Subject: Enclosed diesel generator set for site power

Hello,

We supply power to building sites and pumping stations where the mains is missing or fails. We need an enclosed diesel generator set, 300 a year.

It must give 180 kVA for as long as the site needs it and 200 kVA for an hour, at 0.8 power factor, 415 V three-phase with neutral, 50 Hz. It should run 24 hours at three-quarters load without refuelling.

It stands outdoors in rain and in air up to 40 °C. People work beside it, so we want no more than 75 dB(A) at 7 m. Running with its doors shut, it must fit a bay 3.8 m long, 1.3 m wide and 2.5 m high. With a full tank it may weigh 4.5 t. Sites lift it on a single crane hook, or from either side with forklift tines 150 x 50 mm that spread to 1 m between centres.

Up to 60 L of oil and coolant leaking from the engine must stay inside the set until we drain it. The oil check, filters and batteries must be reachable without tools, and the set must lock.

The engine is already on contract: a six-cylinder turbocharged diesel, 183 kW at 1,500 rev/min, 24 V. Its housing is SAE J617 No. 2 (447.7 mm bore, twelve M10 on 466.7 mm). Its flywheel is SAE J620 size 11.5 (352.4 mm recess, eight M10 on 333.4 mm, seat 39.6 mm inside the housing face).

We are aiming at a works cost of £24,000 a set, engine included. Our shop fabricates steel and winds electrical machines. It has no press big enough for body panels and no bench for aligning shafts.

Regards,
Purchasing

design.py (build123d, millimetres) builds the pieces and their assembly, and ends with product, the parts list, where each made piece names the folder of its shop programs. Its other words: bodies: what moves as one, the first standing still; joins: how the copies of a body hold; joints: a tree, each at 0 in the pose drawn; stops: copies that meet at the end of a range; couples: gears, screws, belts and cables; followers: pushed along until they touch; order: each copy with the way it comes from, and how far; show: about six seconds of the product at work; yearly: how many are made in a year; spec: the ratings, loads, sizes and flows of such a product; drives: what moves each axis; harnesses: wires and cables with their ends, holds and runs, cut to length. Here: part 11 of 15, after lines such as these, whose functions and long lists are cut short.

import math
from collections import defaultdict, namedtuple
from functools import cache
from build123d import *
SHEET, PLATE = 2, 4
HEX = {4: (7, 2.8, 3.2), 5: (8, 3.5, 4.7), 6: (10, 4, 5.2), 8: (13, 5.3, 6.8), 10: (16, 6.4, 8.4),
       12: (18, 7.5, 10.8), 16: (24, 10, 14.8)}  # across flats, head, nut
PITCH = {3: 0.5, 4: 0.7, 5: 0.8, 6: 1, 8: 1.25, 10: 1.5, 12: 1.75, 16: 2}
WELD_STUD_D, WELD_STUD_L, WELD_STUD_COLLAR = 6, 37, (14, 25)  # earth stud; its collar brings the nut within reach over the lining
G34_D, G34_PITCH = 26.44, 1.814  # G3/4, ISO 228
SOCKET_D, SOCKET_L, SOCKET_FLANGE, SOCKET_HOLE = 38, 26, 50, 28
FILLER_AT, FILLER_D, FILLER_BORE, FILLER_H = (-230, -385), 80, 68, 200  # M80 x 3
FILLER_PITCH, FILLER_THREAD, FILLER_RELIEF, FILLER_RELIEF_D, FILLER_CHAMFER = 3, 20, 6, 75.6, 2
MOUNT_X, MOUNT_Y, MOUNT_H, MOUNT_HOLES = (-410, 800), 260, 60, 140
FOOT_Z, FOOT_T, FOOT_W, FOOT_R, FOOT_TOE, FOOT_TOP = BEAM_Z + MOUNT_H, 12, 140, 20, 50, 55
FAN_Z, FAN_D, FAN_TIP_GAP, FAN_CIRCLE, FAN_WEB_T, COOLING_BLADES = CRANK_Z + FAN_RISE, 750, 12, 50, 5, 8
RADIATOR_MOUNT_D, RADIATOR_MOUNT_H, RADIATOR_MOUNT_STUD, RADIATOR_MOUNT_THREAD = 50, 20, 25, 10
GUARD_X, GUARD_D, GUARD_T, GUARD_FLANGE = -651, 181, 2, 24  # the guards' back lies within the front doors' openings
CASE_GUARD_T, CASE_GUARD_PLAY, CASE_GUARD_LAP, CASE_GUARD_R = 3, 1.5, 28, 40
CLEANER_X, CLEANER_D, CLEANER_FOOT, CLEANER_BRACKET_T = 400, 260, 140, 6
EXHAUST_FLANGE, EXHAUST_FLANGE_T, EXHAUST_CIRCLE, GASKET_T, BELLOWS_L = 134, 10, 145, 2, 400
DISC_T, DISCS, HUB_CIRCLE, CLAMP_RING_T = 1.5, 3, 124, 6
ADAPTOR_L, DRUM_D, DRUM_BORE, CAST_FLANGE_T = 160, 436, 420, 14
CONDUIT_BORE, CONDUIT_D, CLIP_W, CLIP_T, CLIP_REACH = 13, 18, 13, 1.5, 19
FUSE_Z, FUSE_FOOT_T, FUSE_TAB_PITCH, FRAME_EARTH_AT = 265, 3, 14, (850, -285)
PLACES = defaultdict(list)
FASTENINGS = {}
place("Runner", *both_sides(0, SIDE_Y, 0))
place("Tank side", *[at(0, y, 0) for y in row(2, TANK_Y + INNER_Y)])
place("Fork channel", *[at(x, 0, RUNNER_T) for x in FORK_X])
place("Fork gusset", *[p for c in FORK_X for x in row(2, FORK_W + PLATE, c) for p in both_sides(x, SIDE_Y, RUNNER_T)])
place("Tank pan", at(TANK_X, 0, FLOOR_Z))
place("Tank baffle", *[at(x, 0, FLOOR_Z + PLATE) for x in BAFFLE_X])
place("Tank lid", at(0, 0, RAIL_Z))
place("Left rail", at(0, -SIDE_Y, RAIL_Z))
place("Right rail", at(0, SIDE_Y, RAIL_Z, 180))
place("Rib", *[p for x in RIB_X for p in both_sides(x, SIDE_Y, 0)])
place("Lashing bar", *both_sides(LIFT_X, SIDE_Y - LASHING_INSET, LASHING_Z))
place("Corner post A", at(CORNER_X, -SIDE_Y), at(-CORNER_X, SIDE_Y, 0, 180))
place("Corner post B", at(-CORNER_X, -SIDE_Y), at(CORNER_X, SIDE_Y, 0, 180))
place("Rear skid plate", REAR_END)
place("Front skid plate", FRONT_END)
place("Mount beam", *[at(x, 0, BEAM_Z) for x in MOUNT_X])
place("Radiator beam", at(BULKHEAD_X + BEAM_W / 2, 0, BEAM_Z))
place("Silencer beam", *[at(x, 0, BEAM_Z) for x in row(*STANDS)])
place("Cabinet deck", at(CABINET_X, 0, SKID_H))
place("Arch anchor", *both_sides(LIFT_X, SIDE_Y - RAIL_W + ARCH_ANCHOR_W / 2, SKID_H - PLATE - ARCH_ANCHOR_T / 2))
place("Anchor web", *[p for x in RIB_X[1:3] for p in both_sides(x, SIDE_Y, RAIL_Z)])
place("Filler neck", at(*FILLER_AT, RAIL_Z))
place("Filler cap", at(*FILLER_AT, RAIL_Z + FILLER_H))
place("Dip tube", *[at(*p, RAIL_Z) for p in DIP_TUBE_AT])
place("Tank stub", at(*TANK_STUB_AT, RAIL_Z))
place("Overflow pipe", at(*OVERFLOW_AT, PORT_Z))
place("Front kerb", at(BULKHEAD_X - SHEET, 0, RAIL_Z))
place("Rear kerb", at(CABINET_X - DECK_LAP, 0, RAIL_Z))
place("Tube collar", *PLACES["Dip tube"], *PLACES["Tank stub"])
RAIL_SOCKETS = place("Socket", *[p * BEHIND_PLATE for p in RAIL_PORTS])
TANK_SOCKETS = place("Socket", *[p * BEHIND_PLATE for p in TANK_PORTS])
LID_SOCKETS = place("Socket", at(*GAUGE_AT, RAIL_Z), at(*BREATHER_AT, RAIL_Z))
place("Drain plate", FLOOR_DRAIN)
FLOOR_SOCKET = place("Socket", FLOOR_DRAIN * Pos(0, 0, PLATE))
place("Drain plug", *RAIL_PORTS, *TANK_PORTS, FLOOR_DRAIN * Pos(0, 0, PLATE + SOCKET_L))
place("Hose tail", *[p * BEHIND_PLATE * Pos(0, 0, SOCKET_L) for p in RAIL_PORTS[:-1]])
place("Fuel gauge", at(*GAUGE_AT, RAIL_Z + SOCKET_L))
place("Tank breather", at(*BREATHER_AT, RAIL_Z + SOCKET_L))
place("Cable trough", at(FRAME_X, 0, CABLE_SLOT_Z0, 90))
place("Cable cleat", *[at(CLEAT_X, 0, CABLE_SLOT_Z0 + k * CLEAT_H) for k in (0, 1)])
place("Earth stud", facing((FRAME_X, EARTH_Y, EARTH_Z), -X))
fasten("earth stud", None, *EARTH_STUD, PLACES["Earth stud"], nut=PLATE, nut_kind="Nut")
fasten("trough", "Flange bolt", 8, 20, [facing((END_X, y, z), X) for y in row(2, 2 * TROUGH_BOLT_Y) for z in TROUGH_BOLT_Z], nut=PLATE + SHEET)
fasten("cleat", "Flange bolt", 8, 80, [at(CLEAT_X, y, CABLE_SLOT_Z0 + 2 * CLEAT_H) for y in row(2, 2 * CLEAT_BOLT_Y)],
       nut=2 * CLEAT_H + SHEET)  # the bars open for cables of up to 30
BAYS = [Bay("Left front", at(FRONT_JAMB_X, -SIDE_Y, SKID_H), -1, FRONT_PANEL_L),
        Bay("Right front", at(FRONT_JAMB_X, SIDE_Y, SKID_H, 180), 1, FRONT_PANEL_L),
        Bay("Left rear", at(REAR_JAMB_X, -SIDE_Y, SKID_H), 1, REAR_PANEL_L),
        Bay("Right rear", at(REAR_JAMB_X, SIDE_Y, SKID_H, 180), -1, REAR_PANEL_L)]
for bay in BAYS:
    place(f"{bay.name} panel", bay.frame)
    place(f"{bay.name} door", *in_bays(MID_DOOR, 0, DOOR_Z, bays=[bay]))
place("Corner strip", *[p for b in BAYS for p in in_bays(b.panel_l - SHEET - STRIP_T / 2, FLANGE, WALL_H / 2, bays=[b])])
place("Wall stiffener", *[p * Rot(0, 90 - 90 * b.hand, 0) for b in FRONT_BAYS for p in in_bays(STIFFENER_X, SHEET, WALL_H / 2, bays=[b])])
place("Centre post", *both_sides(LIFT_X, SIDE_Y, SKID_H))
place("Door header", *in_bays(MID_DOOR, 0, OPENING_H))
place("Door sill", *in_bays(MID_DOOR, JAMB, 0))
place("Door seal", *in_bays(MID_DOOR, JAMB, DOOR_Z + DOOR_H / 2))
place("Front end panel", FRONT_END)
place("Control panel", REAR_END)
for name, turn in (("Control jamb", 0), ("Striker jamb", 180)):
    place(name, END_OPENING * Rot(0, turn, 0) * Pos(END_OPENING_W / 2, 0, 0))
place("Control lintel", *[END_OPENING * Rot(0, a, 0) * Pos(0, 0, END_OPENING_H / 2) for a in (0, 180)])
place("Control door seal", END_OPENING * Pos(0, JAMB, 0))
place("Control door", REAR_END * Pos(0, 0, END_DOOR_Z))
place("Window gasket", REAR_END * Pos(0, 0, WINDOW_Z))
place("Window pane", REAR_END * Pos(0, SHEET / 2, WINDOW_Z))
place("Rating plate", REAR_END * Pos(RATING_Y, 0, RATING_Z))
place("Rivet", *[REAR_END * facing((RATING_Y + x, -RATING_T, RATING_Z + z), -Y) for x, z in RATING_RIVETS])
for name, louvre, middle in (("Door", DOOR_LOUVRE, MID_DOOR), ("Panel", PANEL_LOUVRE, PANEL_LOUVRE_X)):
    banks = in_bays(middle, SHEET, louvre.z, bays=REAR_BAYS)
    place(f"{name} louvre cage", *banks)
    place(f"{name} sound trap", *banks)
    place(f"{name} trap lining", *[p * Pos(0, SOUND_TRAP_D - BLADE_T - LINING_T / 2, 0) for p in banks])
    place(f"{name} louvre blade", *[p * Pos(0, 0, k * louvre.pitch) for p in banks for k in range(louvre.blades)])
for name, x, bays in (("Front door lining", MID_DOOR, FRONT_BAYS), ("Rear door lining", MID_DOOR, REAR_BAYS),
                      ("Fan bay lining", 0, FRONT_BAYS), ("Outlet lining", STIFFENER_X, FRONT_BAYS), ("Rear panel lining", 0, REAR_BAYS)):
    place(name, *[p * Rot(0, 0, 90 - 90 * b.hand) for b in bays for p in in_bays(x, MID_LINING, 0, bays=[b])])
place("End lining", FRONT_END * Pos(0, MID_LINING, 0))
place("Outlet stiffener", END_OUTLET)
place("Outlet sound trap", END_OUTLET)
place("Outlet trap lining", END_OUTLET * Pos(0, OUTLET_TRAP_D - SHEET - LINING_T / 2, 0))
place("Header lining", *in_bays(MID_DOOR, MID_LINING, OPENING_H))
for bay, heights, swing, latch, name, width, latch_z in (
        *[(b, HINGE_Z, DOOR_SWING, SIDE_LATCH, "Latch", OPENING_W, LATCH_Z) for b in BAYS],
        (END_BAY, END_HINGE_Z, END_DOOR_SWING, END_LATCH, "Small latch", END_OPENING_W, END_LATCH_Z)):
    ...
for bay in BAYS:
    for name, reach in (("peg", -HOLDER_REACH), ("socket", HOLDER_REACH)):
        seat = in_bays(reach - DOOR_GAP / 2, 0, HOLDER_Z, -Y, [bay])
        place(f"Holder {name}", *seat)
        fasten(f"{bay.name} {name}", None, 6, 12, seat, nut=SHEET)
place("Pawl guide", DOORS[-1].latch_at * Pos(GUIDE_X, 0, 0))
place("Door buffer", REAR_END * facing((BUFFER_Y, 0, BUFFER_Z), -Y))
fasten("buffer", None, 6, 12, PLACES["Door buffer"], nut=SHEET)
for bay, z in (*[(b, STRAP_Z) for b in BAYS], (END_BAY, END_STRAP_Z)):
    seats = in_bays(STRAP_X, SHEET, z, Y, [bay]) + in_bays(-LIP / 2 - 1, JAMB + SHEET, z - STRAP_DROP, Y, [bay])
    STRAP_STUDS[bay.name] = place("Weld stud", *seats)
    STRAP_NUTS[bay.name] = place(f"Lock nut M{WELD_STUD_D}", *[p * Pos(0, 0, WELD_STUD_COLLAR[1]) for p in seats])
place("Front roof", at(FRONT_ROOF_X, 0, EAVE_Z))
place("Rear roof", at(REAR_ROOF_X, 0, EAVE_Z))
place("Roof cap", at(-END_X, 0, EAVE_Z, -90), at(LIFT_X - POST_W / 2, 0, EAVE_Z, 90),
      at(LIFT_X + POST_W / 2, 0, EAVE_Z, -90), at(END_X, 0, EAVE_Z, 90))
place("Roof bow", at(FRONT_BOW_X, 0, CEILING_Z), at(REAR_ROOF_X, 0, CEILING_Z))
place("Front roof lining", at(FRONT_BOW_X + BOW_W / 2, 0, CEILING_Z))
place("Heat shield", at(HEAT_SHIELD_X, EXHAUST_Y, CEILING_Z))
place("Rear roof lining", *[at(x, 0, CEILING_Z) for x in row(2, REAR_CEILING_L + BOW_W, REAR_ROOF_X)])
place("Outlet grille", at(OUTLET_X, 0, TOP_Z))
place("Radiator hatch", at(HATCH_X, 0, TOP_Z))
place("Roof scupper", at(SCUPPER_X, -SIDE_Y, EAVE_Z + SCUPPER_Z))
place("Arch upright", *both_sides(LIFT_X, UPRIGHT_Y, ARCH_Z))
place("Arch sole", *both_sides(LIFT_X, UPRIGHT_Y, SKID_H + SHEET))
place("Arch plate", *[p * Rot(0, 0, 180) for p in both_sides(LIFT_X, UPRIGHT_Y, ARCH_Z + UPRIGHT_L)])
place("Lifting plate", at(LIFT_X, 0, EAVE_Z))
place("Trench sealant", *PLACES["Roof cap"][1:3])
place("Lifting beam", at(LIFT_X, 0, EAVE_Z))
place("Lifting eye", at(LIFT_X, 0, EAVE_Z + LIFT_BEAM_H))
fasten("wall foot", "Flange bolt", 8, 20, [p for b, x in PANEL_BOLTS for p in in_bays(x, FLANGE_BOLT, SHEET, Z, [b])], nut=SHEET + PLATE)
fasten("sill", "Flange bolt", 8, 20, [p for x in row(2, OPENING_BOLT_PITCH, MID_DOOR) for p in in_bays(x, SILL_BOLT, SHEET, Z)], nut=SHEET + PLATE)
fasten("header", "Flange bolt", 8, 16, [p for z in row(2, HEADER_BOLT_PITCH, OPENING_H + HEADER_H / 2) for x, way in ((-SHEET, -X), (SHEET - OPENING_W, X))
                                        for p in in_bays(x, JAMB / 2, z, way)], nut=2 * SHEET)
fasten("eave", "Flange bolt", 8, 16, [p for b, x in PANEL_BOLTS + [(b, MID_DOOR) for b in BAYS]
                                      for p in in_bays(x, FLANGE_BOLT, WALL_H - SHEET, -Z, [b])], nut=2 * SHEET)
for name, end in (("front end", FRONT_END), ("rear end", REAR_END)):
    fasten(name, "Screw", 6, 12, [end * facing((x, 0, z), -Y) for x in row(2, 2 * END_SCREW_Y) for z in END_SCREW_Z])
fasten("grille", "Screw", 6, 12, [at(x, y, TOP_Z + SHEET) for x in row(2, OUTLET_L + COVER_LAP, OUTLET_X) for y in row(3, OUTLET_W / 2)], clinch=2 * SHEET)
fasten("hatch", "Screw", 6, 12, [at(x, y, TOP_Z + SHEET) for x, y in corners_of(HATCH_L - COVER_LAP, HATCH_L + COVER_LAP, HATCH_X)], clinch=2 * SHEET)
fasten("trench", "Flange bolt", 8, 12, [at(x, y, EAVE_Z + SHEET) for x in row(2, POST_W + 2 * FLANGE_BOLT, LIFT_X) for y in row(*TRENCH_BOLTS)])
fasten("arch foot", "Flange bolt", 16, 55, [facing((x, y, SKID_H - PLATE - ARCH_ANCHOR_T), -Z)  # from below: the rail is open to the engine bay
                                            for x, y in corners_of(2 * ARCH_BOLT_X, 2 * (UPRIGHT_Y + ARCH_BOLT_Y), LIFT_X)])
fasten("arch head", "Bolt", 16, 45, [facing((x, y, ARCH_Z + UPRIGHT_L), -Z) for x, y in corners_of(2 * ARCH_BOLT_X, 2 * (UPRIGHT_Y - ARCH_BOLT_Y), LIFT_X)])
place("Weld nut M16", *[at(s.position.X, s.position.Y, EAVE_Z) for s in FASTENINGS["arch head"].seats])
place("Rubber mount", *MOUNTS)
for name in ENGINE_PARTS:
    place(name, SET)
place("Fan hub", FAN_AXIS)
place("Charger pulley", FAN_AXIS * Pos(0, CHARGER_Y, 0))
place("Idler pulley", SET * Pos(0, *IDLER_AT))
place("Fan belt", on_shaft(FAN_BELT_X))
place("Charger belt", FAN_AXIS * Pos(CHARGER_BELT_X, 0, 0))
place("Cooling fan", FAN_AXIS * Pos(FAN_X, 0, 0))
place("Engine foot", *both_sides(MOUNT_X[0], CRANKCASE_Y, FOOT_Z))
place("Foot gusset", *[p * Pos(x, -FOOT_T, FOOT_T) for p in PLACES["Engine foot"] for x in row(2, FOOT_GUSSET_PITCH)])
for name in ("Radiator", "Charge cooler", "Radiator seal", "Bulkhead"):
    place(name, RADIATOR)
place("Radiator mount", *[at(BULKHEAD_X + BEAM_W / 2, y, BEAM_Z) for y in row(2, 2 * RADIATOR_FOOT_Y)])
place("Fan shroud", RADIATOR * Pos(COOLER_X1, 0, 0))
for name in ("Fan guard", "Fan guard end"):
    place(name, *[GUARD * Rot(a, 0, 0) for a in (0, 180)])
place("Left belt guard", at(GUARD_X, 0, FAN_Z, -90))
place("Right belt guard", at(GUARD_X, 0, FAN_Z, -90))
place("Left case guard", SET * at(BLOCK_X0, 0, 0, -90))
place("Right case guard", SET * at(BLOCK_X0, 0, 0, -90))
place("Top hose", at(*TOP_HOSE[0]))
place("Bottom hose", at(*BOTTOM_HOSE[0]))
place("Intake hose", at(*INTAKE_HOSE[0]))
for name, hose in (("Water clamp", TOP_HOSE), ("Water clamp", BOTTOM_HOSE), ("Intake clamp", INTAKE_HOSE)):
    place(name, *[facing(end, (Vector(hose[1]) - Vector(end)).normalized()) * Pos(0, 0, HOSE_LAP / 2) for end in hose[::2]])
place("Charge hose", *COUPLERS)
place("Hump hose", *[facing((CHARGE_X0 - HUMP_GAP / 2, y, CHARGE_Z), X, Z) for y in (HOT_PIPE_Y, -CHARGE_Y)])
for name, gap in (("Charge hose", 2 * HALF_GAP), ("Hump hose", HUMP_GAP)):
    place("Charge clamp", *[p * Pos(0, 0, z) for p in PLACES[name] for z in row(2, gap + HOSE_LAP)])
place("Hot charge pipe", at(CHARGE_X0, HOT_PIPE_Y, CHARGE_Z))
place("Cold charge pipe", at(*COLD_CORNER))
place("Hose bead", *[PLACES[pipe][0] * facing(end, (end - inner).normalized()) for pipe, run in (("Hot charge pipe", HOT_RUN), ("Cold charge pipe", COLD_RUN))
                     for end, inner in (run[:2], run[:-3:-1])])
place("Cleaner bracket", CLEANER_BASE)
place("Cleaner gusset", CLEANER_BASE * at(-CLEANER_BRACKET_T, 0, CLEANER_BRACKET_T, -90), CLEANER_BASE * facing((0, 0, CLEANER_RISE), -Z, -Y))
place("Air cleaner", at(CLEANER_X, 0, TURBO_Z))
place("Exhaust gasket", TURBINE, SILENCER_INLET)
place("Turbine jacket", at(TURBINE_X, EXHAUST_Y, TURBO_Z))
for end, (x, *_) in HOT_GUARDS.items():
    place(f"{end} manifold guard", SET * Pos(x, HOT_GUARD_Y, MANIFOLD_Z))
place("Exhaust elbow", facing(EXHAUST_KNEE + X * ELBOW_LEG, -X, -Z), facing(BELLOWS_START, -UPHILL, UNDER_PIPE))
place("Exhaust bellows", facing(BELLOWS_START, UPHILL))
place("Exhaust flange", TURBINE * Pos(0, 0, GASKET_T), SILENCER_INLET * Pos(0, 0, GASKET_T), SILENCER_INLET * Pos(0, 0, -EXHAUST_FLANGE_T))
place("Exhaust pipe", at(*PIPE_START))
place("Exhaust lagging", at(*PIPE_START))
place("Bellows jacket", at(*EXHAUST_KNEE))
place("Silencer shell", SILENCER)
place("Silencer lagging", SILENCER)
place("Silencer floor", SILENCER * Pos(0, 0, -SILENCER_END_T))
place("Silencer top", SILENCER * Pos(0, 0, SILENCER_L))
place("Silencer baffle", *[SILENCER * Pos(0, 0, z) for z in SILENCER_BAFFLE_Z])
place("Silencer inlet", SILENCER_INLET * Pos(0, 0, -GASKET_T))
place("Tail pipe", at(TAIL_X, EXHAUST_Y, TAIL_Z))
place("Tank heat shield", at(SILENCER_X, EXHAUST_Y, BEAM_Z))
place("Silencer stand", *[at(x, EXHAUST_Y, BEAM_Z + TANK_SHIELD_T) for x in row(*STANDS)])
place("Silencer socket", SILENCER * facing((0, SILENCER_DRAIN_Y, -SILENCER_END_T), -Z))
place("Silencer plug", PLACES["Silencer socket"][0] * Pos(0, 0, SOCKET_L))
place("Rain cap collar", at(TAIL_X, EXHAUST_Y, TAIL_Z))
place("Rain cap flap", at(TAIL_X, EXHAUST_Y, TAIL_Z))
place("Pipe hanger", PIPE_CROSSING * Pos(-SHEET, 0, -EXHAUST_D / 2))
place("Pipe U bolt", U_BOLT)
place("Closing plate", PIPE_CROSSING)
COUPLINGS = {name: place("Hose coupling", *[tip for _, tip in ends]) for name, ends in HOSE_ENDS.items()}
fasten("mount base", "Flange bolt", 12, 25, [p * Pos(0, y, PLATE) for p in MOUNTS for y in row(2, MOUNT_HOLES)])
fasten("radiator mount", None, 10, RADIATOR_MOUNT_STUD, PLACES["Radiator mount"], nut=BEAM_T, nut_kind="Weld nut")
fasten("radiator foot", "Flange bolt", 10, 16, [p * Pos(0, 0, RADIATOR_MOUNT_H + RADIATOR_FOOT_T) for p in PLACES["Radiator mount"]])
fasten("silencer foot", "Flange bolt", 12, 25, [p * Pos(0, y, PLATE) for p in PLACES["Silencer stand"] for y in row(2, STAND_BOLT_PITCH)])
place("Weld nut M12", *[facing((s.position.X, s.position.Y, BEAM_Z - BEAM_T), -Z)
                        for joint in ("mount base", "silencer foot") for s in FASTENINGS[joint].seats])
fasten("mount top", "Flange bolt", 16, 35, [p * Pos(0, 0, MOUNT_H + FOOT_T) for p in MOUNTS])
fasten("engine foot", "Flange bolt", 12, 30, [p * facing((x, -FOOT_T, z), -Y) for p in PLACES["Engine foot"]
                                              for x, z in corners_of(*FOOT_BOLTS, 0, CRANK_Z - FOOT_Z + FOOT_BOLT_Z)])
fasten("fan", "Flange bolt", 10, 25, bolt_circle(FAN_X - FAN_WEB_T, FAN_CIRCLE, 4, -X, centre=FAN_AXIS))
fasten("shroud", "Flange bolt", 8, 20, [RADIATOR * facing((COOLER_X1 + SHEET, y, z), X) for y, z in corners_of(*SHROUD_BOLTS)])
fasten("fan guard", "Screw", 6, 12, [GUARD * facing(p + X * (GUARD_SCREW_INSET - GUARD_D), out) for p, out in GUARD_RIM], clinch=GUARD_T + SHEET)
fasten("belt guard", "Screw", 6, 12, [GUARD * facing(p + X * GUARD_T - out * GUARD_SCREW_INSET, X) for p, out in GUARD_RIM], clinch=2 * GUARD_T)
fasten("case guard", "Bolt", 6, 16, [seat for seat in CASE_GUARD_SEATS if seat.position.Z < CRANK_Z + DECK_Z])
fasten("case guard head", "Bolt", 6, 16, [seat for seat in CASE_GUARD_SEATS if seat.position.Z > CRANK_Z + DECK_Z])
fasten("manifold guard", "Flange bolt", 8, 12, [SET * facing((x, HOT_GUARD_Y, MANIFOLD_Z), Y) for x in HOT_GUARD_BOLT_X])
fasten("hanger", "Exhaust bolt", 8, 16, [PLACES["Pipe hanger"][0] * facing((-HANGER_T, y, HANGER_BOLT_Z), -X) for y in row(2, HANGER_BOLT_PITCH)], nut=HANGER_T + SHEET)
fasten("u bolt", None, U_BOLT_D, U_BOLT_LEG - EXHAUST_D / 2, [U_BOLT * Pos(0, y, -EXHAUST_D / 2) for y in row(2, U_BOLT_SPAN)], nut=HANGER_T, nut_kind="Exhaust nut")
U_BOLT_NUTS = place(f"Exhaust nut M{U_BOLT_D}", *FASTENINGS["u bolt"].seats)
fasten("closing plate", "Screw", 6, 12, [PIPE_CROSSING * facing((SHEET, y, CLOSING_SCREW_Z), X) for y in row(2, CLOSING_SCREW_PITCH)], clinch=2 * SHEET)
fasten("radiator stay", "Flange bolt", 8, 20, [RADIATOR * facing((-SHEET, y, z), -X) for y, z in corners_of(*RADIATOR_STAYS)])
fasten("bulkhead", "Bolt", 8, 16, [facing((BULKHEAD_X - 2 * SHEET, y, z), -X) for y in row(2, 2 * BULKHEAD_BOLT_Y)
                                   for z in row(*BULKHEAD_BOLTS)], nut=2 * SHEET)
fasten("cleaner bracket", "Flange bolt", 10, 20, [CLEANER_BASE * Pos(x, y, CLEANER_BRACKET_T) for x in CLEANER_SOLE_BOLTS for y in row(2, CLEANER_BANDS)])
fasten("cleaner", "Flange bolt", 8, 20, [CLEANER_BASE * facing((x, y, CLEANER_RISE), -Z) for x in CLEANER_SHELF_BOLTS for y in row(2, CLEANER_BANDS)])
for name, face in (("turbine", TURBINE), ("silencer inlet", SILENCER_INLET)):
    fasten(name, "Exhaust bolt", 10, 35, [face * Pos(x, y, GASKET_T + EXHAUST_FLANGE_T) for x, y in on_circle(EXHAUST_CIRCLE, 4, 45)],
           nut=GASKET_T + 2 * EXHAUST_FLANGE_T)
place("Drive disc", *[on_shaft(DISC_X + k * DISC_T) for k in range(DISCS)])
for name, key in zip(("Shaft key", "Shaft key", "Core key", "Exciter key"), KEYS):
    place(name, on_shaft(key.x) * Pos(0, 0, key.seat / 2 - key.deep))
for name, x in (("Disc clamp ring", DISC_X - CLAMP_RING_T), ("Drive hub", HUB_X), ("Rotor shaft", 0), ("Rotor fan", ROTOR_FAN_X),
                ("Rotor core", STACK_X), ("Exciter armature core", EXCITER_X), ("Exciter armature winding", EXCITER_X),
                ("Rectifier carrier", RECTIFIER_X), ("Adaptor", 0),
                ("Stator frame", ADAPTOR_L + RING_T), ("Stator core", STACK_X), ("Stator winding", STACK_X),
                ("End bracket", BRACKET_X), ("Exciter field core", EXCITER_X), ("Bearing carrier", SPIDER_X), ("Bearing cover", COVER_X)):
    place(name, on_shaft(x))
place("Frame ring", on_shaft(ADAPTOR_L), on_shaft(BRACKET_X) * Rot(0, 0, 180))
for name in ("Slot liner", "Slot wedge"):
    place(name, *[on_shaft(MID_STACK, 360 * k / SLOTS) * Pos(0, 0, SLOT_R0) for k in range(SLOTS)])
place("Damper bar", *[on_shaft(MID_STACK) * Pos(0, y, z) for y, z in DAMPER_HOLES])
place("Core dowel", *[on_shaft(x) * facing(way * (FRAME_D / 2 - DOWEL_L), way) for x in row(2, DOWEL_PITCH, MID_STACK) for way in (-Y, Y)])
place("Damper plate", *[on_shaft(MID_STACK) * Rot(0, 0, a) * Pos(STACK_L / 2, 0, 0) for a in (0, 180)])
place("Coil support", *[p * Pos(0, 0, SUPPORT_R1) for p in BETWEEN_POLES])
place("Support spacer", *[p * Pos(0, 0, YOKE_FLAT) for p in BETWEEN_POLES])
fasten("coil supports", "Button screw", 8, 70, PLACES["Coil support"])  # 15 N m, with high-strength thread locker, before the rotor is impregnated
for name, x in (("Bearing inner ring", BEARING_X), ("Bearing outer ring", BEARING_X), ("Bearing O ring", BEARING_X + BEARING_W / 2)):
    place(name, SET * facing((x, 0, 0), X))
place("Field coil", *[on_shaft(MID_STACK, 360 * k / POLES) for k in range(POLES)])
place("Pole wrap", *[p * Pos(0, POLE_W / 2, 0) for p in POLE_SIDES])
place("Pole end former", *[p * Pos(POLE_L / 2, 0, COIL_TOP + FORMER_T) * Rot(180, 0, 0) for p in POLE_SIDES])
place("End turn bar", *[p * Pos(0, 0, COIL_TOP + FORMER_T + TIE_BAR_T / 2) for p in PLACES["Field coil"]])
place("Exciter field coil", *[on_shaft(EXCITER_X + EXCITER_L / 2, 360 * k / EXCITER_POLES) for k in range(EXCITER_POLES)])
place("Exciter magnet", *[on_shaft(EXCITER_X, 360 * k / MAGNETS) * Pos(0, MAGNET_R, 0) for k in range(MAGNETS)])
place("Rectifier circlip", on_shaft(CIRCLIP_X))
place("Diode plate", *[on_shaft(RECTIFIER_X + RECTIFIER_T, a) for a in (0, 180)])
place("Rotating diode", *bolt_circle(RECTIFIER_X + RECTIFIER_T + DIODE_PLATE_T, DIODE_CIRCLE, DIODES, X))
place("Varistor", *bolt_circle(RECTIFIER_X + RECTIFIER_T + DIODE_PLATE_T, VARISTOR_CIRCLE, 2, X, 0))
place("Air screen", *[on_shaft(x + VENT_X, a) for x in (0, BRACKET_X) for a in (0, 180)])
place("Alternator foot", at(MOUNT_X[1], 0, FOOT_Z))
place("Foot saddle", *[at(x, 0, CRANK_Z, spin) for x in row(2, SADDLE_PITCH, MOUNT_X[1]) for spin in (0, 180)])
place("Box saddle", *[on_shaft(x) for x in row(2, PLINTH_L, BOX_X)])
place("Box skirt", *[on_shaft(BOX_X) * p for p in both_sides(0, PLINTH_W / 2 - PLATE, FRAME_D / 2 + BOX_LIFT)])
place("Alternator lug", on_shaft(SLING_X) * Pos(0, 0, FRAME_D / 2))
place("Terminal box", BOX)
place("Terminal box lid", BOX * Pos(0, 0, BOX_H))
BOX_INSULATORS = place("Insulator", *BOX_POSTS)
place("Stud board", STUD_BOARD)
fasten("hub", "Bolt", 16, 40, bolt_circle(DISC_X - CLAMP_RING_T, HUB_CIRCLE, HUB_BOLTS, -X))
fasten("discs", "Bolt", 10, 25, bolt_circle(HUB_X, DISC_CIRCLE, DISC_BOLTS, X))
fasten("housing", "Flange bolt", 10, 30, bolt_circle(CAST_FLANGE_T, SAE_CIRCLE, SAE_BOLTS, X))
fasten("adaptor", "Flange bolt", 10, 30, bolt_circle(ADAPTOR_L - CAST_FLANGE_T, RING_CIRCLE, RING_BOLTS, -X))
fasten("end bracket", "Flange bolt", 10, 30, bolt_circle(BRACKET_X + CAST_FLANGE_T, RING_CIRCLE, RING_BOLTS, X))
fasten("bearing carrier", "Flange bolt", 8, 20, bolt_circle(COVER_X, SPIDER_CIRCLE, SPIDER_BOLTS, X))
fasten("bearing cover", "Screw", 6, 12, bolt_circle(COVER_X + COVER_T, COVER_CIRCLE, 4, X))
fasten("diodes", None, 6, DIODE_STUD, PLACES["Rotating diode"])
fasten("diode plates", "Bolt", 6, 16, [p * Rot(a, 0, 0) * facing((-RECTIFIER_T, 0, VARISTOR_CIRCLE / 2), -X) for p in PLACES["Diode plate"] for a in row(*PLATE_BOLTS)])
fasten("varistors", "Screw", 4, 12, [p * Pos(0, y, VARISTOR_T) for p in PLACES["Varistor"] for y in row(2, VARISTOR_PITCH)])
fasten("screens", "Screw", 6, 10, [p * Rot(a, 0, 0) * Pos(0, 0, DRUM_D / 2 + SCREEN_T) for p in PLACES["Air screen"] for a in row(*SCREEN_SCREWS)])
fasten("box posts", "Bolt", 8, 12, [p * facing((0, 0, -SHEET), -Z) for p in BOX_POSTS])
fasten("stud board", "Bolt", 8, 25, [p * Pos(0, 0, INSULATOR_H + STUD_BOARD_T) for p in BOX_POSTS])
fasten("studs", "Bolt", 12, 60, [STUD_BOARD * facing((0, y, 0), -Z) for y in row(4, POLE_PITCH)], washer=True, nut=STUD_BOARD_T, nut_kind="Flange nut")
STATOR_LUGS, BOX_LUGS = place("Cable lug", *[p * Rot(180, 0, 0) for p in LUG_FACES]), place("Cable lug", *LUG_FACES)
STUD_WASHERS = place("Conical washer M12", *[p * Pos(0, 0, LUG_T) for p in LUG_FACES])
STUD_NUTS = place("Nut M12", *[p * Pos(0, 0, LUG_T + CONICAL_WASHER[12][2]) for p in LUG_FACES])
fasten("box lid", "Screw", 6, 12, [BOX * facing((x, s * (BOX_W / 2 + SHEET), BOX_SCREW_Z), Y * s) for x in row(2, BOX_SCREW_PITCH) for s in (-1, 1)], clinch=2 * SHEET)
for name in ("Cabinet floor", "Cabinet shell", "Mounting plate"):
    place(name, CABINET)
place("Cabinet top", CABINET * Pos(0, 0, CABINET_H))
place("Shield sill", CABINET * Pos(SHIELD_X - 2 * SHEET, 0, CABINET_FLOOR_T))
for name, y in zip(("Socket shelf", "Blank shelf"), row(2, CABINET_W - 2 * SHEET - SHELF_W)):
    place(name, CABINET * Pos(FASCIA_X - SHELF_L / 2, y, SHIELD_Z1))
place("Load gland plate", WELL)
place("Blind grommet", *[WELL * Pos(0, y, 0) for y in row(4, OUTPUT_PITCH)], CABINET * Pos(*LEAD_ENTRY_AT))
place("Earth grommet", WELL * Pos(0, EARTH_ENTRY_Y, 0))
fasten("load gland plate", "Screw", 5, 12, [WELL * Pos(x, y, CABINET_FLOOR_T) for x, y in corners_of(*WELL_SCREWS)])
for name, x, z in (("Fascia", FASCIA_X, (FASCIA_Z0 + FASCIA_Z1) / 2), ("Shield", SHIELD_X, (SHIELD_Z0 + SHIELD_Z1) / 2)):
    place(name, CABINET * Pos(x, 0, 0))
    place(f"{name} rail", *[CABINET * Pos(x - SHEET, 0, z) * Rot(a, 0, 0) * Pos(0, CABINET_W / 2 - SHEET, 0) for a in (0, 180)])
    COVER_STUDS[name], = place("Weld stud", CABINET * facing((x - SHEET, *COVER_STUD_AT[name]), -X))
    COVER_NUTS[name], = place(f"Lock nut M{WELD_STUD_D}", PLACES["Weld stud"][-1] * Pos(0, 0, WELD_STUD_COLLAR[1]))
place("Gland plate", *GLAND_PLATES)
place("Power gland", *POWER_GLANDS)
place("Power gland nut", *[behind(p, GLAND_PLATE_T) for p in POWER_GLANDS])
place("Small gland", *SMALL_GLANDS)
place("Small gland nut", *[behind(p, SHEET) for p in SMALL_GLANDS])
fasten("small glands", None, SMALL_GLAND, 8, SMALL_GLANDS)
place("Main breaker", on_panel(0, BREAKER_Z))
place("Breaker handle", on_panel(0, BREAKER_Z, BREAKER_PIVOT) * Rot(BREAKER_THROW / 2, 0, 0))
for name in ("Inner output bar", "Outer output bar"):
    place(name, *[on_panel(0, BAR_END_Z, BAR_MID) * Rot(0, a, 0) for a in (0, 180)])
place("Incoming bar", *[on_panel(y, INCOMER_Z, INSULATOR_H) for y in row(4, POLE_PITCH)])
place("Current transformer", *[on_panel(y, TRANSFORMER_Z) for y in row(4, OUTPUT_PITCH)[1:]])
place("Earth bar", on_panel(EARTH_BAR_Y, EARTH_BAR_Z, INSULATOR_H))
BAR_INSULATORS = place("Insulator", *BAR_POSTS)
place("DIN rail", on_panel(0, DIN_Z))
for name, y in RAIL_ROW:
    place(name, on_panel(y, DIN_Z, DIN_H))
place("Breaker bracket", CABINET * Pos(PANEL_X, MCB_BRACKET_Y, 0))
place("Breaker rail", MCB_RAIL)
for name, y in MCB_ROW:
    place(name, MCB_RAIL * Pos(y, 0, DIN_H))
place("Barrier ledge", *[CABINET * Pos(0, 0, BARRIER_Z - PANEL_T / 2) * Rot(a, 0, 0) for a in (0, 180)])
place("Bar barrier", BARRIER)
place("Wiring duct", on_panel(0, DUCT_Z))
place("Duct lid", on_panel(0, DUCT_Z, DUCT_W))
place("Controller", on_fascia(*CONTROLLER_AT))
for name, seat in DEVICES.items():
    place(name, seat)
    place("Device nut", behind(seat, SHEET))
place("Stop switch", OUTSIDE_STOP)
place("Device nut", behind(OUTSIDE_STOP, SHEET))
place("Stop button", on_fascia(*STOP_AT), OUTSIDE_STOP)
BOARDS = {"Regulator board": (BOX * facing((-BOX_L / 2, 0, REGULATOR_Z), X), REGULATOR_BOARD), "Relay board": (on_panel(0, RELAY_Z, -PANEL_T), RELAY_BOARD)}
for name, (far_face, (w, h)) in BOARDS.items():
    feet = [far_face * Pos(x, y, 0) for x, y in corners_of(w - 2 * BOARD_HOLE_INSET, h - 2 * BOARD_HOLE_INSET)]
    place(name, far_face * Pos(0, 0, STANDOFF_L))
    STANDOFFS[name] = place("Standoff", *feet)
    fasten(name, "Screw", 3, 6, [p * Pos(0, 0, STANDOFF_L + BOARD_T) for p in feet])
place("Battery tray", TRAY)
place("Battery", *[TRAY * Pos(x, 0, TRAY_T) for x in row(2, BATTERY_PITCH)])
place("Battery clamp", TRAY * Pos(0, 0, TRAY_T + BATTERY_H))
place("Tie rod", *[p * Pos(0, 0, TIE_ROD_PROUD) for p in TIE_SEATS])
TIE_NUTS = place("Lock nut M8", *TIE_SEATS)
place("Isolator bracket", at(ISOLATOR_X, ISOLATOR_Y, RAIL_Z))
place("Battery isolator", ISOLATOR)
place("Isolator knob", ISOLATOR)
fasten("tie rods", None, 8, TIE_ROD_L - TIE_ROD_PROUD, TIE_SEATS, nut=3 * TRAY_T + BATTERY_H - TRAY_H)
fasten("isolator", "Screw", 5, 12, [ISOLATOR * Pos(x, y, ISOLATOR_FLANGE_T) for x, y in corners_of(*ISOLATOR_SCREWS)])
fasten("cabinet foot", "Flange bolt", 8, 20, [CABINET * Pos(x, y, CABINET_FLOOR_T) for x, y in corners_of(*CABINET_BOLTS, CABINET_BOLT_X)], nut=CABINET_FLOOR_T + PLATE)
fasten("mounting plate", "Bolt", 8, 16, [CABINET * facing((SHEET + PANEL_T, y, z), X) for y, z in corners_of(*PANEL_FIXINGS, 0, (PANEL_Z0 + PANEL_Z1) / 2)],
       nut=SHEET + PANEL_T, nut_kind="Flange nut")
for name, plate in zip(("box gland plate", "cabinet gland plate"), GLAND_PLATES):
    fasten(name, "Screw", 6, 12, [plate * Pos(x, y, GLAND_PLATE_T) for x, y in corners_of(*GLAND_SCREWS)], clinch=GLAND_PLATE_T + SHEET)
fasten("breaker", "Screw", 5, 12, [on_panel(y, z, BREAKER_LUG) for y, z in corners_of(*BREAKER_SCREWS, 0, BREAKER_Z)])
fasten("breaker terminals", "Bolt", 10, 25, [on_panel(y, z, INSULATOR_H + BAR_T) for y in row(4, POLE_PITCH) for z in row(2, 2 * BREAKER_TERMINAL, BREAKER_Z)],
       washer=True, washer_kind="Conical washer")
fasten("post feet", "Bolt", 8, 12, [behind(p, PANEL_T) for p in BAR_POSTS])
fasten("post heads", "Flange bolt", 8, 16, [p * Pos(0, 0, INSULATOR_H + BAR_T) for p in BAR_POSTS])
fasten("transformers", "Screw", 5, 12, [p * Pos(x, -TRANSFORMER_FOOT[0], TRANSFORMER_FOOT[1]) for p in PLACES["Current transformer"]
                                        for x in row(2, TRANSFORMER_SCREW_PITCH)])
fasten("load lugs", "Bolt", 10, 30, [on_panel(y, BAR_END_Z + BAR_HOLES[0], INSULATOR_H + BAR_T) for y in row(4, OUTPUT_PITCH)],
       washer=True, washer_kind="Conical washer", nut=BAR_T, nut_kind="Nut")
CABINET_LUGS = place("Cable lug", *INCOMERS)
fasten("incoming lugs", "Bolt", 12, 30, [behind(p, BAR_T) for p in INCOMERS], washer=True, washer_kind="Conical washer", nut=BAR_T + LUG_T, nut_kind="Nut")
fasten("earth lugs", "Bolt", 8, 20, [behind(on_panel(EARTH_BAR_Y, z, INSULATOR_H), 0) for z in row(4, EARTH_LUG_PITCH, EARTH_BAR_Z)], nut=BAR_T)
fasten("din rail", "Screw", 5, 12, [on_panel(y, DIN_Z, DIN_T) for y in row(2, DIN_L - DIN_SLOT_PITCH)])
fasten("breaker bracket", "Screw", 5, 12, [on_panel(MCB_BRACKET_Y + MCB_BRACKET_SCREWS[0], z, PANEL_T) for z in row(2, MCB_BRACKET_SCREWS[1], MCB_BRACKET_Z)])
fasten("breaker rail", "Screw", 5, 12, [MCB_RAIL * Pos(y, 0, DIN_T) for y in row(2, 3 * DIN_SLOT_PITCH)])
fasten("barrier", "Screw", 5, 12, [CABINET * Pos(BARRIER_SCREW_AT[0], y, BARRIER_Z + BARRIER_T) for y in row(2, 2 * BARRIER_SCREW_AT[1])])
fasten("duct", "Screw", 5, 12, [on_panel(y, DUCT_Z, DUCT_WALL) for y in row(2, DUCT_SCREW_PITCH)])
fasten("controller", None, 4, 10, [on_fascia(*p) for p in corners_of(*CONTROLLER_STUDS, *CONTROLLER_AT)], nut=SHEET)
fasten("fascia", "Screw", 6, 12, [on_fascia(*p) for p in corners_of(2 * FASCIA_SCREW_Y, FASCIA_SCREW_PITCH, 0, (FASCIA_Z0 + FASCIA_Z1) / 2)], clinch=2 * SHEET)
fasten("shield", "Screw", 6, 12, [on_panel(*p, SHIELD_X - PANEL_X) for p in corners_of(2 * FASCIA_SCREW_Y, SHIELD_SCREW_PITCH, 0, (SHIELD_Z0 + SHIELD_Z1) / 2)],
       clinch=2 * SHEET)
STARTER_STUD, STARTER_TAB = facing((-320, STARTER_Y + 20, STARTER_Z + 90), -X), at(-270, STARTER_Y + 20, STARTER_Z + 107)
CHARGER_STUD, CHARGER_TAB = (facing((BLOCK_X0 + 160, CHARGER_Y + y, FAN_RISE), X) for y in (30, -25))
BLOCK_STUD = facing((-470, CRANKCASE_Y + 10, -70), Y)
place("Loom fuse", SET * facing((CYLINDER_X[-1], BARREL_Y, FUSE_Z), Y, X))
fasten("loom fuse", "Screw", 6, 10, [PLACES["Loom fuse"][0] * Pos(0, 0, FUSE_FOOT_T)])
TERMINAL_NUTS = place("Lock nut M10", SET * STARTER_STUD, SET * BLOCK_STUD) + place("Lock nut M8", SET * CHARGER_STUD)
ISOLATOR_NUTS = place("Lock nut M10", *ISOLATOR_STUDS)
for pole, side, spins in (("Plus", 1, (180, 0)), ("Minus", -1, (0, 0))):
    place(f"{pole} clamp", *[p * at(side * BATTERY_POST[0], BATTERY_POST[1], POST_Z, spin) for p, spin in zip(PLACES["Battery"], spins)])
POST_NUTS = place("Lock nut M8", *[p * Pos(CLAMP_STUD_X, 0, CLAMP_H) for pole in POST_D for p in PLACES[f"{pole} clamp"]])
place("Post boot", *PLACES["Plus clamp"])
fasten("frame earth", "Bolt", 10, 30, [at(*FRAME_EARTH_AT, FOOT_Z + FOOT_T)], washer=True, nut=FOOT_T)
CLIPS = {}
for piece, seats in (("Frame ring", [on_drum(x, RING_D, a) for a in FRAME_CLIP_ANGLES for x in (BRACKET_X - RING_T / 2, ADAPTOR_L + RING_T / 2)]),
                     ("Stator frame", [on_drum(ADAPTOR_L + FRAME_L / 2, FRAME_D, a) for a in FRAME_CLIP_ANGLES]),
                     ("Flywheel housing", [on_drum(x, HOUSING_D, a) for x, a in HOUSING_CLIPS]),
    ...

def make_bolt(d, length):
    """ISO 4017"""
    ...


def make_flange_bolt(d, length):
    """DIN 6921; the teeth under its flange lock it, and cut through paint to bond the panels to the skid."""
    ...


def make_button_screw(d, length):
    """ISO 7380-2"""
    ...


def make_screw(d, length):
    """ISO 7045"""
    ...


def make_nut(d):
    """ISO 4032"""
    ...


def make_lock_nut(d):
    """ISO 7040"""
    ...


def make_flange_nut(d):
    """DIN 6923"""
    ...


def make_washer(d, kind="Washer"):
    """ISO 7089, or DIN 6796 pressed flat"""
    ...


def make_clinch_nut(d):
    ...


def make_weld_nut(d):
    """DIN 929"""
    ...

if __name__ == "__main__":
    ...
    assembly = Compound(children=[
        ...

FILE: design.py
        *(PLACES["Exhaust bolt M10x35"] * make_bolt(10, 35)),  # Exhaust bolt M10x35
        *(PLACES["Flange bolt M8x12"] * make_flange_bolt(8, 12)),  # Flange bolt M8x12
        *(PLACES["Flange bolt M8x16"] * make_flange_bolt(8, 16)),  # Flange bolt M8x16
        *(PLACES["Flange bolt M8x20"] * make_flange_bolt(8, 20)),  # Flange bolt M8x20
        *(PLACES["Flange bolt M8x80"] * make_flange_bolt(8, 80)),  # Flange bolt M8x80
        *(PLACES["Flange bolt M10x16"] * make_flange_bolt(10, 16)),  # Flange bolt M10x16
        *(PLACES["Flange bolt M10x20"] * make_flange_bolt(10, 20)),  # Flange bolt M10x20
        *(PLACES["Flange bolt M10x25"] * make_flange_bolt(10, 25)),  # Flange bolt M10x25
        *(PLACES["Flange bolt M10x30"] * make_flange_bolt(10, 30)),  # Flange bolt M10x30
        *(PLACES["Flange bolt M12x30"] * make_flange_bolt(12, 30)),  # Flange bolt M12x30
        *(PLACES["Flange bolt M12x25"] * make_flange_bolt(12, 25)),  # Flange bolt M12x25
        *(PLACES["Flange bolt M16x35"] * make_flange_bolt(16, 35)),  # Flange bolt M16x35
        *(PLACES["Flange bolt M16x55"] * make_flange_bolt(16, 55)),  # Flange bolt M16x55
        *(PLACES["Button screw M8x70"] * make_button_screw(8, 70)),  # Button screw M8x70
        *(PLACES["Screw M3x6"] * make_screw(3, 6)),  # Screw M3x6
        *(PLACES["Screw M4x12"] * make_screw(4, 12)),  # Screw M4x12
        *(PLACES["Screw M5x12"] * make_screw(5, 12)),  # Screw M5x12
        *(PLACES["Screw M5x25"] * make_screw(5, 25)),  # Screw M5x25
        *(PLACES["Screw M6x10"] * make_screw(6, 10)),  # Screw M6x10
        *(PLACES["Screw M6x12"] * make_screw(6, 12)),  # Screw M6x12
        *(PLACES["Nut M10"] * make_nut(10)),  # Nut M10
        *(PLACES["Nut M12"] * make_nut(12)),  # Nut M12
        *(PLACES["Lock nut M4"] * make_lock_nut(4)),  # Lock nut M4
        *(PLACES["Lock nut M6"] * make_lock_nut(6)),  # Lock nut M6
        *(PLACES["Lock nut M8"] * make_lock_nut(8)),  # Lock nut M8
        *(PLACES["Lock nut M10"] * make_lock_nut(10)),  # Lock nut M10
        *(PLACES["Exhaust nut M8"] * make_nut(8)),  # Exhaust nut M8
        *(PLACES["Exhaust nut M10"] * make_nut(10)),  # Exhaust nut M10
        *(PLACES["Flange nut M8"] * make_flange_nut(8)),  # Flange nut M8
        *(PLACES["Flange nut M12"] * make_flange_nut(12)),  # Flange nut M12
        *(PLACES["Clinch nut M6"] * make_clinch_nut(6)),  # Clinch nut M6

        *(PLACES["Weld nut M10"] * make_weld_nut(10)),  # Weld nut M10
        *(PLACES["Weld nut M12"] * make_weld_nut(12)),  # Weld nut M12
        *(PLACES["Weld nut M16"] * make_weld_nut(16)),  # Weld nut M16
        *(PLACES["Washer M10"] * make_washer(10)),  # Washer M10
        *(PLACES["Washer M12"] * make_washer(12)),  # Washer M12
        *(PLACES["Conical washer M10"] * make_washer(10, "Conical washer")),  # Conical washer M10
        *(PLACES["Conical washer M12"] * make_washer(12, "Conical washer")),  # Conical washer M12
    ])


# ==== The product

BLACK, WHITE, ENGINE_PAINT, ALTERNATOR_PAINT = "#141210 paint", "#e2e4e2 paint", "#34383c paint", "#24384e paint"
S235, S355, DC01, DX51D = "mild steel S235", "structural steel S355", "steel DC01", "galvanised steel DX51D"
ENGINE = "diesel engine, 6 cylinders, 8.3 L, turbocharged, 183 kW at 1500 rpm, 24 V electrics"
COOLING_PACK = "radiator with charge air cooler, 130 kW"
PIECES = {}


def made(material, finish, *names, **more):
    for name in names:
        PIECES[name] = {"folder": name.lower().replace(" ", "_"), "material": material, "finish": finish, **more}


def bought(name, sold_as, material, finish, grams, *threads, **more):
    PIECES[name] = {"bought": sold_as, "material": material, "finish": finish, "grams": grams, **more}
    if threads:
        PIECES[name]["threads"] = list(threads)


def thread(d, z0, z1, male=True, pitch=None):
    return {"male": male, "d": d, "pitch": pitch or PITCH[d], "from": [0, 0, z0], "to": [0, 0, z1]}


def joint_threads(piece, joint, grip, male=False, count=None):
    """The tapped holes or studs of a bought piece at a joint; grip is the thickness of what it clamps."""
    f = FASTENINGS[joint]
    deep = f.length + (0 if male else 2 * PITCH[f.d])
    seats = [PLACES[piece][0].inverse() * seat for seat in f.seats[:count]]
    return [{"male": male, "d": f.d, "pitch": PITCH[f.d], "from": (s * Pos(0, 0, -grip)).position, "to": (s * Pos(0, 0, -deep)).position} for s in seats]


def stud_thread(seat, d):
    return {"male": True, "d": d, "pitch": PITCH[d], "from": seat.position, "to": (seat * Pos(0, 0, 2.2 * d)).position}


made(S235, BLACK, "Runner", "Tank side", "Fork channel", "Fork gusset", "Tank pan", "Tank baffle", "Tank lid", "Left rail", "Right rail", "Rib",
     "Lashing bar", "Corner post A", "Corner post B", "Rear skid plate", "Front skid plate", "Mount beam", "Radiator beam", "Silencer beam",
     "Cabinet deck", "Arch anchor", "Anchor web", "Filler neck", "Dip tube", "Tank stub", "Tube collar", "Battery tray", "Battery clamp", "Isolator bracket",
     "Overflow pipe", "Front kerb", "Rear kerb", "Drain plate", "Engine foot", "Foot gusset", "Cleaner bracket", "Cleaner gusset")
made(DC01, BLACK, "Cable trough", "Fan shroud", "Fan guard", "Left belt guard", "Right belt guard", "Left case guard", "Right case guard",
     "Fan guard end", "Bulkhead", "Fascia", "Air screen")
PIECES["Filler neck"]["threads"] = [thread(FILLER_D, FILLER_H, FILLER_H - FILLER_THREAD, pitch=FILLER_PITCH)]
made("HDPE", "black plastic", "Cable cleat")
made(DC01, WHITE, *[f"{b.name} {kind}" for b in BAYS for kind in ("panel", "door")], "Wall stiffener", "Centre post", "Door header",
     "Door sill", "Front end panel", "Control panel", "Control jamb", "Striker jamb", "Control lintel", "Control door", "Pawl guide", "Door louvre cage",
     "Door louvre blade", "Panel louvre cage", "Panel louvre blade", "Door sound trap", "Panel sound trap", "Front roof", "Rear roof", "Roof cap", "Roof bow",
     "Heat shield", "Outlet grille", "Outlet stiffener", "Outlet sound trap", "Radiator hatch")
made(S235, WHITE, "Striker bar", "Corner strip")
made(S355, WHITE, "Arch upright", "Arch plate", "Arch sole", "Lifting plate", "Lifting beam", "Lifting eye")
made("foam", "dark grey foam", *[name for name in PLACES if name.endswith("lining")])  # self-extinguishing polyurethane
made("foam", "light grey foam", "Outlet lining", "End lining", "Outlet trap lining")  # round the silencer: foil-faced melamine foam, good to 200 C
made("aluminium 5052-H32", "black paint", "Rating plate")
made("aluminium 5052-H32", "aluminium", "Gland plate", "Load gland plate", "Diode plate")
made("aluminium 1350", "aluminium", "Damper plate", "Damper bar")
made("aluminium 6063-T6", "aluminium", "Hot charge pipe", "Cold charge pipe", "Hose bead")
made("stainless steel 304", "stainless steel", "Exhaust flange", "Exhaust elbow", "Exhaust pipe", "Tank heat shield", "Silencer shell", "Silencer floor", "Silencer top",
     "Silencer baffle", "Silencer inlet", "Tail pipe", "Silencer stand", "Pipe hanger", "Closing plate", "Front manifold guard", "Rear manifold guard")
made(S235, ALTERNATOR_PAINT, "Stator frame", "Frame ring", "Foot saddle", "Alternator foot", "Box saddle", "Box skirt", "Alternator lug", "Bearing cover")
made(DC01, ALTERNATOR_PAINT, "Terminal box", "Terminal box lid")
made("cast iron", ALTERNATOR_PAINT, "Bearing carrier", "Adaptor", "End bracket")
made("steel C45", "steel", "Rotor shaft", "End turn bar", "Drive hub")
made(S355, "zinc steel", "Disc clamp ring", "Support spacer")
made("spring steel", "blackened steel", "Drive disc")
made("aluminium A356", "aluminium", "Rotor fan")
made("electrical steel M400-50A", "steel", "Stator core", "Rotor core", "Exciter armature core", "Exciter field core")
made("copper winding", "copper", "Stator winding", "Field coil", "Exciter armature winding", "Exciter field coil")
made("G10 laminate", "#9aa86a plastic", "Rectifier carrier")
made("aramid paper", "#e4d9b4 plastic", "Pole wrap", "Slot liner")
made("pultruded GRP", "#9aa86a plastic", "Pole end former", "Slot wedge", "Coil support")
made("GPO-3 laminate", "#9c2f24 plastic", "Stud board", "Bar barrier")
made(S235, BLACK, "Cabinet floor")
made(DC01, BLACK, "Cabinet shell", "Cabinet top", "Fascia rail", "Shield rail", "Shield sill", "Socket shelf", "Blank shelf", "Barrier ledge")
made(DC01, "light grey paint", "Shield")
made(DX51D, "zinc steel", "Mounting plate", "Breaker bracket")
made("copper ETP", "tin", "Inner output bar", "Outer output bar", "Incoming bar", "Earth bar")
made("FR4", "green plastic", *BOARDS)

for name, material, finish, kg, threads in (
        ("Engine block", "cast iron", ENGINE_PAINT, 305,
         [*joint_threads("Engine block", "engine foot", FOOT_T), *joint_threads("Engine block", "loom fuse", FUSE_FOOT_T),
          *joint_threads("Engine block", "case guard", CASE_GUARD_T), stud_thread(BLOCK_STUD, 10)]),
        ("Cylinder head", "cast iron", ENGINE_PAINT, 92, joint_threads("Cylinder head", "case guard head", CASE_GUARD_T)),
        ("Rocker cover", "aluminium A380", ENGINE_PAINT, 5, []),
        ("Oil pan", DC01, ENGINE_PAINT, 12, []),
        ("Flywheel housing", "cast iron", ENGINE_PAINT, 38,
         joint_threads("Flywheel housing", "housing", CAST_FLANGE_T) + joint_threads("Flywheel housing", "cleaner bracket", CLEANER_BRACKET_T)),
        ("Exhaust manifold", "cast iron", "#6b4232 paint", 14, joint_threads("Exhaust manifold", "manifold guard", GUARD_T)),
        ("Turbocharger", "cast iron", "cast iron", 17, []), ("Idler pulley", "steel C45", "steel", 0.9, []),
        ("Injection pump", "aluminium A356", "aluminium", 24, []), ("Fuel filters", DC01, "white paint", 3, []),
        ("Oil filter", DC01, "white paint", 2, []), ("Dipstick", DC01, "yellow paint", 0.3, []), ("Starter", S235, "black paint", 14, [stud_thread(STARTER_STUD, 10)]),
        ("Charging alternator", "aluminium A380", "aluminium", 6, [stud_thread(CHARGER_STUD, 8)]), ("Charger pulley", "steel C45", "steel", 1.3, []),
        ("Crankshaft", "alloy steel 42CrMo4", "steel", 140, joint_threads("Crankshaft", "discs", DISCS * DISC_T)),
        ("Fan hub", "cast iron", ENGINE_PAINT, 9, joint_threads("Fan hub", "fan", FAN_WEB_T))):
    bought(name, ENGINE, material, finish, 1000 * kg, *threads, *(joint_threads(name, f"{name} clips", 2 * CLIP_T) if name in CLIPS else []))
bought("Fan belt", "ribbed belt 6PK1215", "rubber EPDM", "black rubber", 130)
bought("Charger belt", "ribbed belt 6PK910", "rubber EPDM", "black rubber", 100)
bought("Cooling fan", "belt-driven pusher fan 750, 8 blades, 6 kW", "PA6-GF30", "black plastic", 4500)
bought("Rubber mount", "captive anti-vibration mount M16, 500 kg", S235, "zinc steel", 1600, thread(16, MOUNT_H, MOUNT_H - 30, False))
bought("Radiator", COOLING_PACK, "aluminium 3003-H14", "black paint", 72000, *joint_threads("Radiator", "radiator stay", SHEET))
bought("Charge cooler", COOLING_PACK, "aluminium 3003-H14", "aluminium", 22000, *joint_threads("Charge cooler", "shroud", SHEET))
bought("Radiator seal", "EPDM sponge strip 25 x 14, joined to a frame", "foam", "black rubber", 200)
bought("Radiator mount", "bonded rubber bobbin mount 50 x 20, steel ends, M10 stud and M10 thread, 180 kg", "rubber NR", "black rubber", 120,
       thread(10, 0, -RADIATOR_MOUNT_STUD), thread(10, RADIATOR_MOUNT_H, RADIATOR_MOUNT_H - RADIATOR_MOUNT_THREAD, False))
bought("Top hose", "coolant hose elbow 50, legs 255 and 355", "rubber EPDM", "black rubber", 600)
bought("Bottom hose", "coolant hose elbow 50, legs 275 and 355", "rubber EPDM", "black rubber", 600)
bought("Intake hose", "air intake hose elbow 100", "rubber EPDM", "black rubber", 900)
bought("Charge hose", "silicone charge air hose 76 x 90", "silicone", "#b5482a plastic", 140)
bought("Hump hose", "silicone charge air hose 76 x 150, two humps, four plies", "silicone", "#b5482a plastic", 250)
bought("Charge clamp", "T-bolt hose clamp 83-91 x 19", "stainless steel 304", "stainless steel", 75, flexible=True)
for name, sizes in (("Water", "50-70"), ("Intake", "100-120")):
    bought(f"{name} clamp", f"worm drive hose clip DIN 3017 {sizes}", "stainless steel 304", "stainless steel", 35, flexible=True)
bought("Air cleaner", "dry air cleaner 260, 15 m3/min, with bands", DC01, "black paint", 9000, *joint_threads("Air cleaner", "cleaner", CLEANER_BRACKET_T))
bought("Exhaust gasket", "exhaust gasket 4 inch, graphite", "graphite", "dark grey paint", 35)
bought("Exhaust bellows", f"exhaust bellows 4 inch x {BELLOWS_L}, two plies, with liner and weld ends", "stainless steel 304", "stainless steel", 2600)
bought("Silencer socket", "stainless flanged weld socket G3/4 x 26", "stainless steel 304", "stainless steel", 145, thread(G34_D, 0, SOCKET_L, False, G34_PITCH))
bought("Silencer plug", "stainless flanged plug G3/4 with copper ring", "stainless steel 316", "stainless steel", 125, thread(G34_D, 0, -14, pitch=G34_PITCH))
bought("Exhaust lagging", "glass fibre exhaust wrapping band, 650 C", "fabric", "#d8d2c2 paint", 1100)
bought("Silencer lagging", "glass fibre exhaust wrapping band 100 wide, 650 C", "fabric", "#d8d2c2 paint", 3000)
bought("Turbine jacket", "quilted glass fibre band with lacing wire, for a turbine housing of 200, 750 C", "fabric", "#d8d2c2 paint", 450)
bought("Bellows jacket", "quilted glass fibre band with lacing wire, for a 4 inch elbow and bellows, 650 C", "fabric", "#d8d2c2 paint", 750)
bought("Pipe U bolt", "U-bolt M8 for pipe 114.3", "stainless steel 304", "stainless steel", 125, *joint_threads("Pipe U bolt", "u bolt", -10, male=True))
bought("Rain cap collar", "exhaust rain cap 4 inch with band clamp", "stainless steel 304", "stainless steel", 220)
bought("Rain cap flap", "exhaust rain cap 4 inch with band clamp", "stainless steel 304", "stainless steel", 210)
bought("Filler cap", "fuel filler cap M80 x 3 with gasket", "aluminium A380", "red paint", 330, thread(FILLER_D, 0, -18, False, FILLER_PITCH))
bought("Socket", "flanged weld socket G3/4 x 26", S235, BLACK, 145, thread(G34_D, 0, SOCKET_L, False, G34_PITCH))
bought("Drain plug", "flanged plug G3/4 with bonded seal", "brass CW617N", "brass", 130, thread(G34_D, 0, -14, pitch=G34_PITCH))
bought("Hose tail", "standpipe adaptor G3/4 x 12", "brass CW617N", "brass", 90, thread(G34_D, 0, -9, pitch=G34_PITCH))
bought("Hose coupling", "crimp hose coupling with cutting ring, DIN 2353 12 L", "free-cutting steel 11SMnPb30", "zinc steel", 85)
bought("Fuel gauge", "fuel level gauge with sender G3/4 x 395", "aluminium 6063-T6", "aluminium", 450, thread(G34_D, 0, -14, pitch=G34_PITCH))
bought("Tank breather", "tank breather G3/4 with riser", "aluminium 6063-T6", "aluminium", 350, thread(G34_D, 0, -14, pitch=G34_PITCH))
bought("Earth stud", "brass hexagon bolt M12 x 30", "brass CW617N", "brass", 46, thread(12, 0, -30))
bought("Weld stud", "earth weld stud M6 x 12 on a collar 14 x 25, coppered", "cold-heading steel C10C", "copper", 33, thread(WELD_STUD_D, WELD_STUD_COLLAR[1], WELD_STUD_L))
for d, length, grams in ((8, 12, 14), (8, 16, 15), (8, 20, 17), (10, 16, 27), (10, 20, 29), (10, 30, 34), (12, 25, 48), (12, 30, 52), (16, 35, 112), (16, 55, 140)):
    bought(f"Flange bolt M{d}x{length}", f"serrated flange bolt DIN 6921 M{d} x {length}, 8.8", "bolt steel 23MnB4", "zinc steel", grams, thread(d, 0, -length))
for d, length, grams in ((8, 80, 38), (10, 25, 32)):
    bought(f"Flange bolt M{d}x{length}", f"flange bolt DIN 6921 M{d} x {length}, 8.8, plain face", "bolt steel 23MnB4", "zinc steel", grams, thread(d, 0, -length))
bought("Button screw M8x70", "flanged button head screw ISO 7380-2 M8 x 70, 10.9", "bolt steel 23MnB4", "zinc steel", 30, thread(8, 0, -70))
for d, length, grams, nut_grams in ((8, 16, 12, 5), (10, 35, 31, 10)):
    bought(f"Exhaust bolt M{d}x{length}", f"stainless hexagon bolt M{d} x {length}, A2-70", "stainless steel 304", "stainless steel", grams, thread(d, 0, -length))
    bought(f"Exhaust nut M{d}", f"stainless all-metal lock nut M{d}, A4, waxed", "stainless steel 316", "stainless steel", nut_grams, thread(d, 0, HEX[d][2], False))
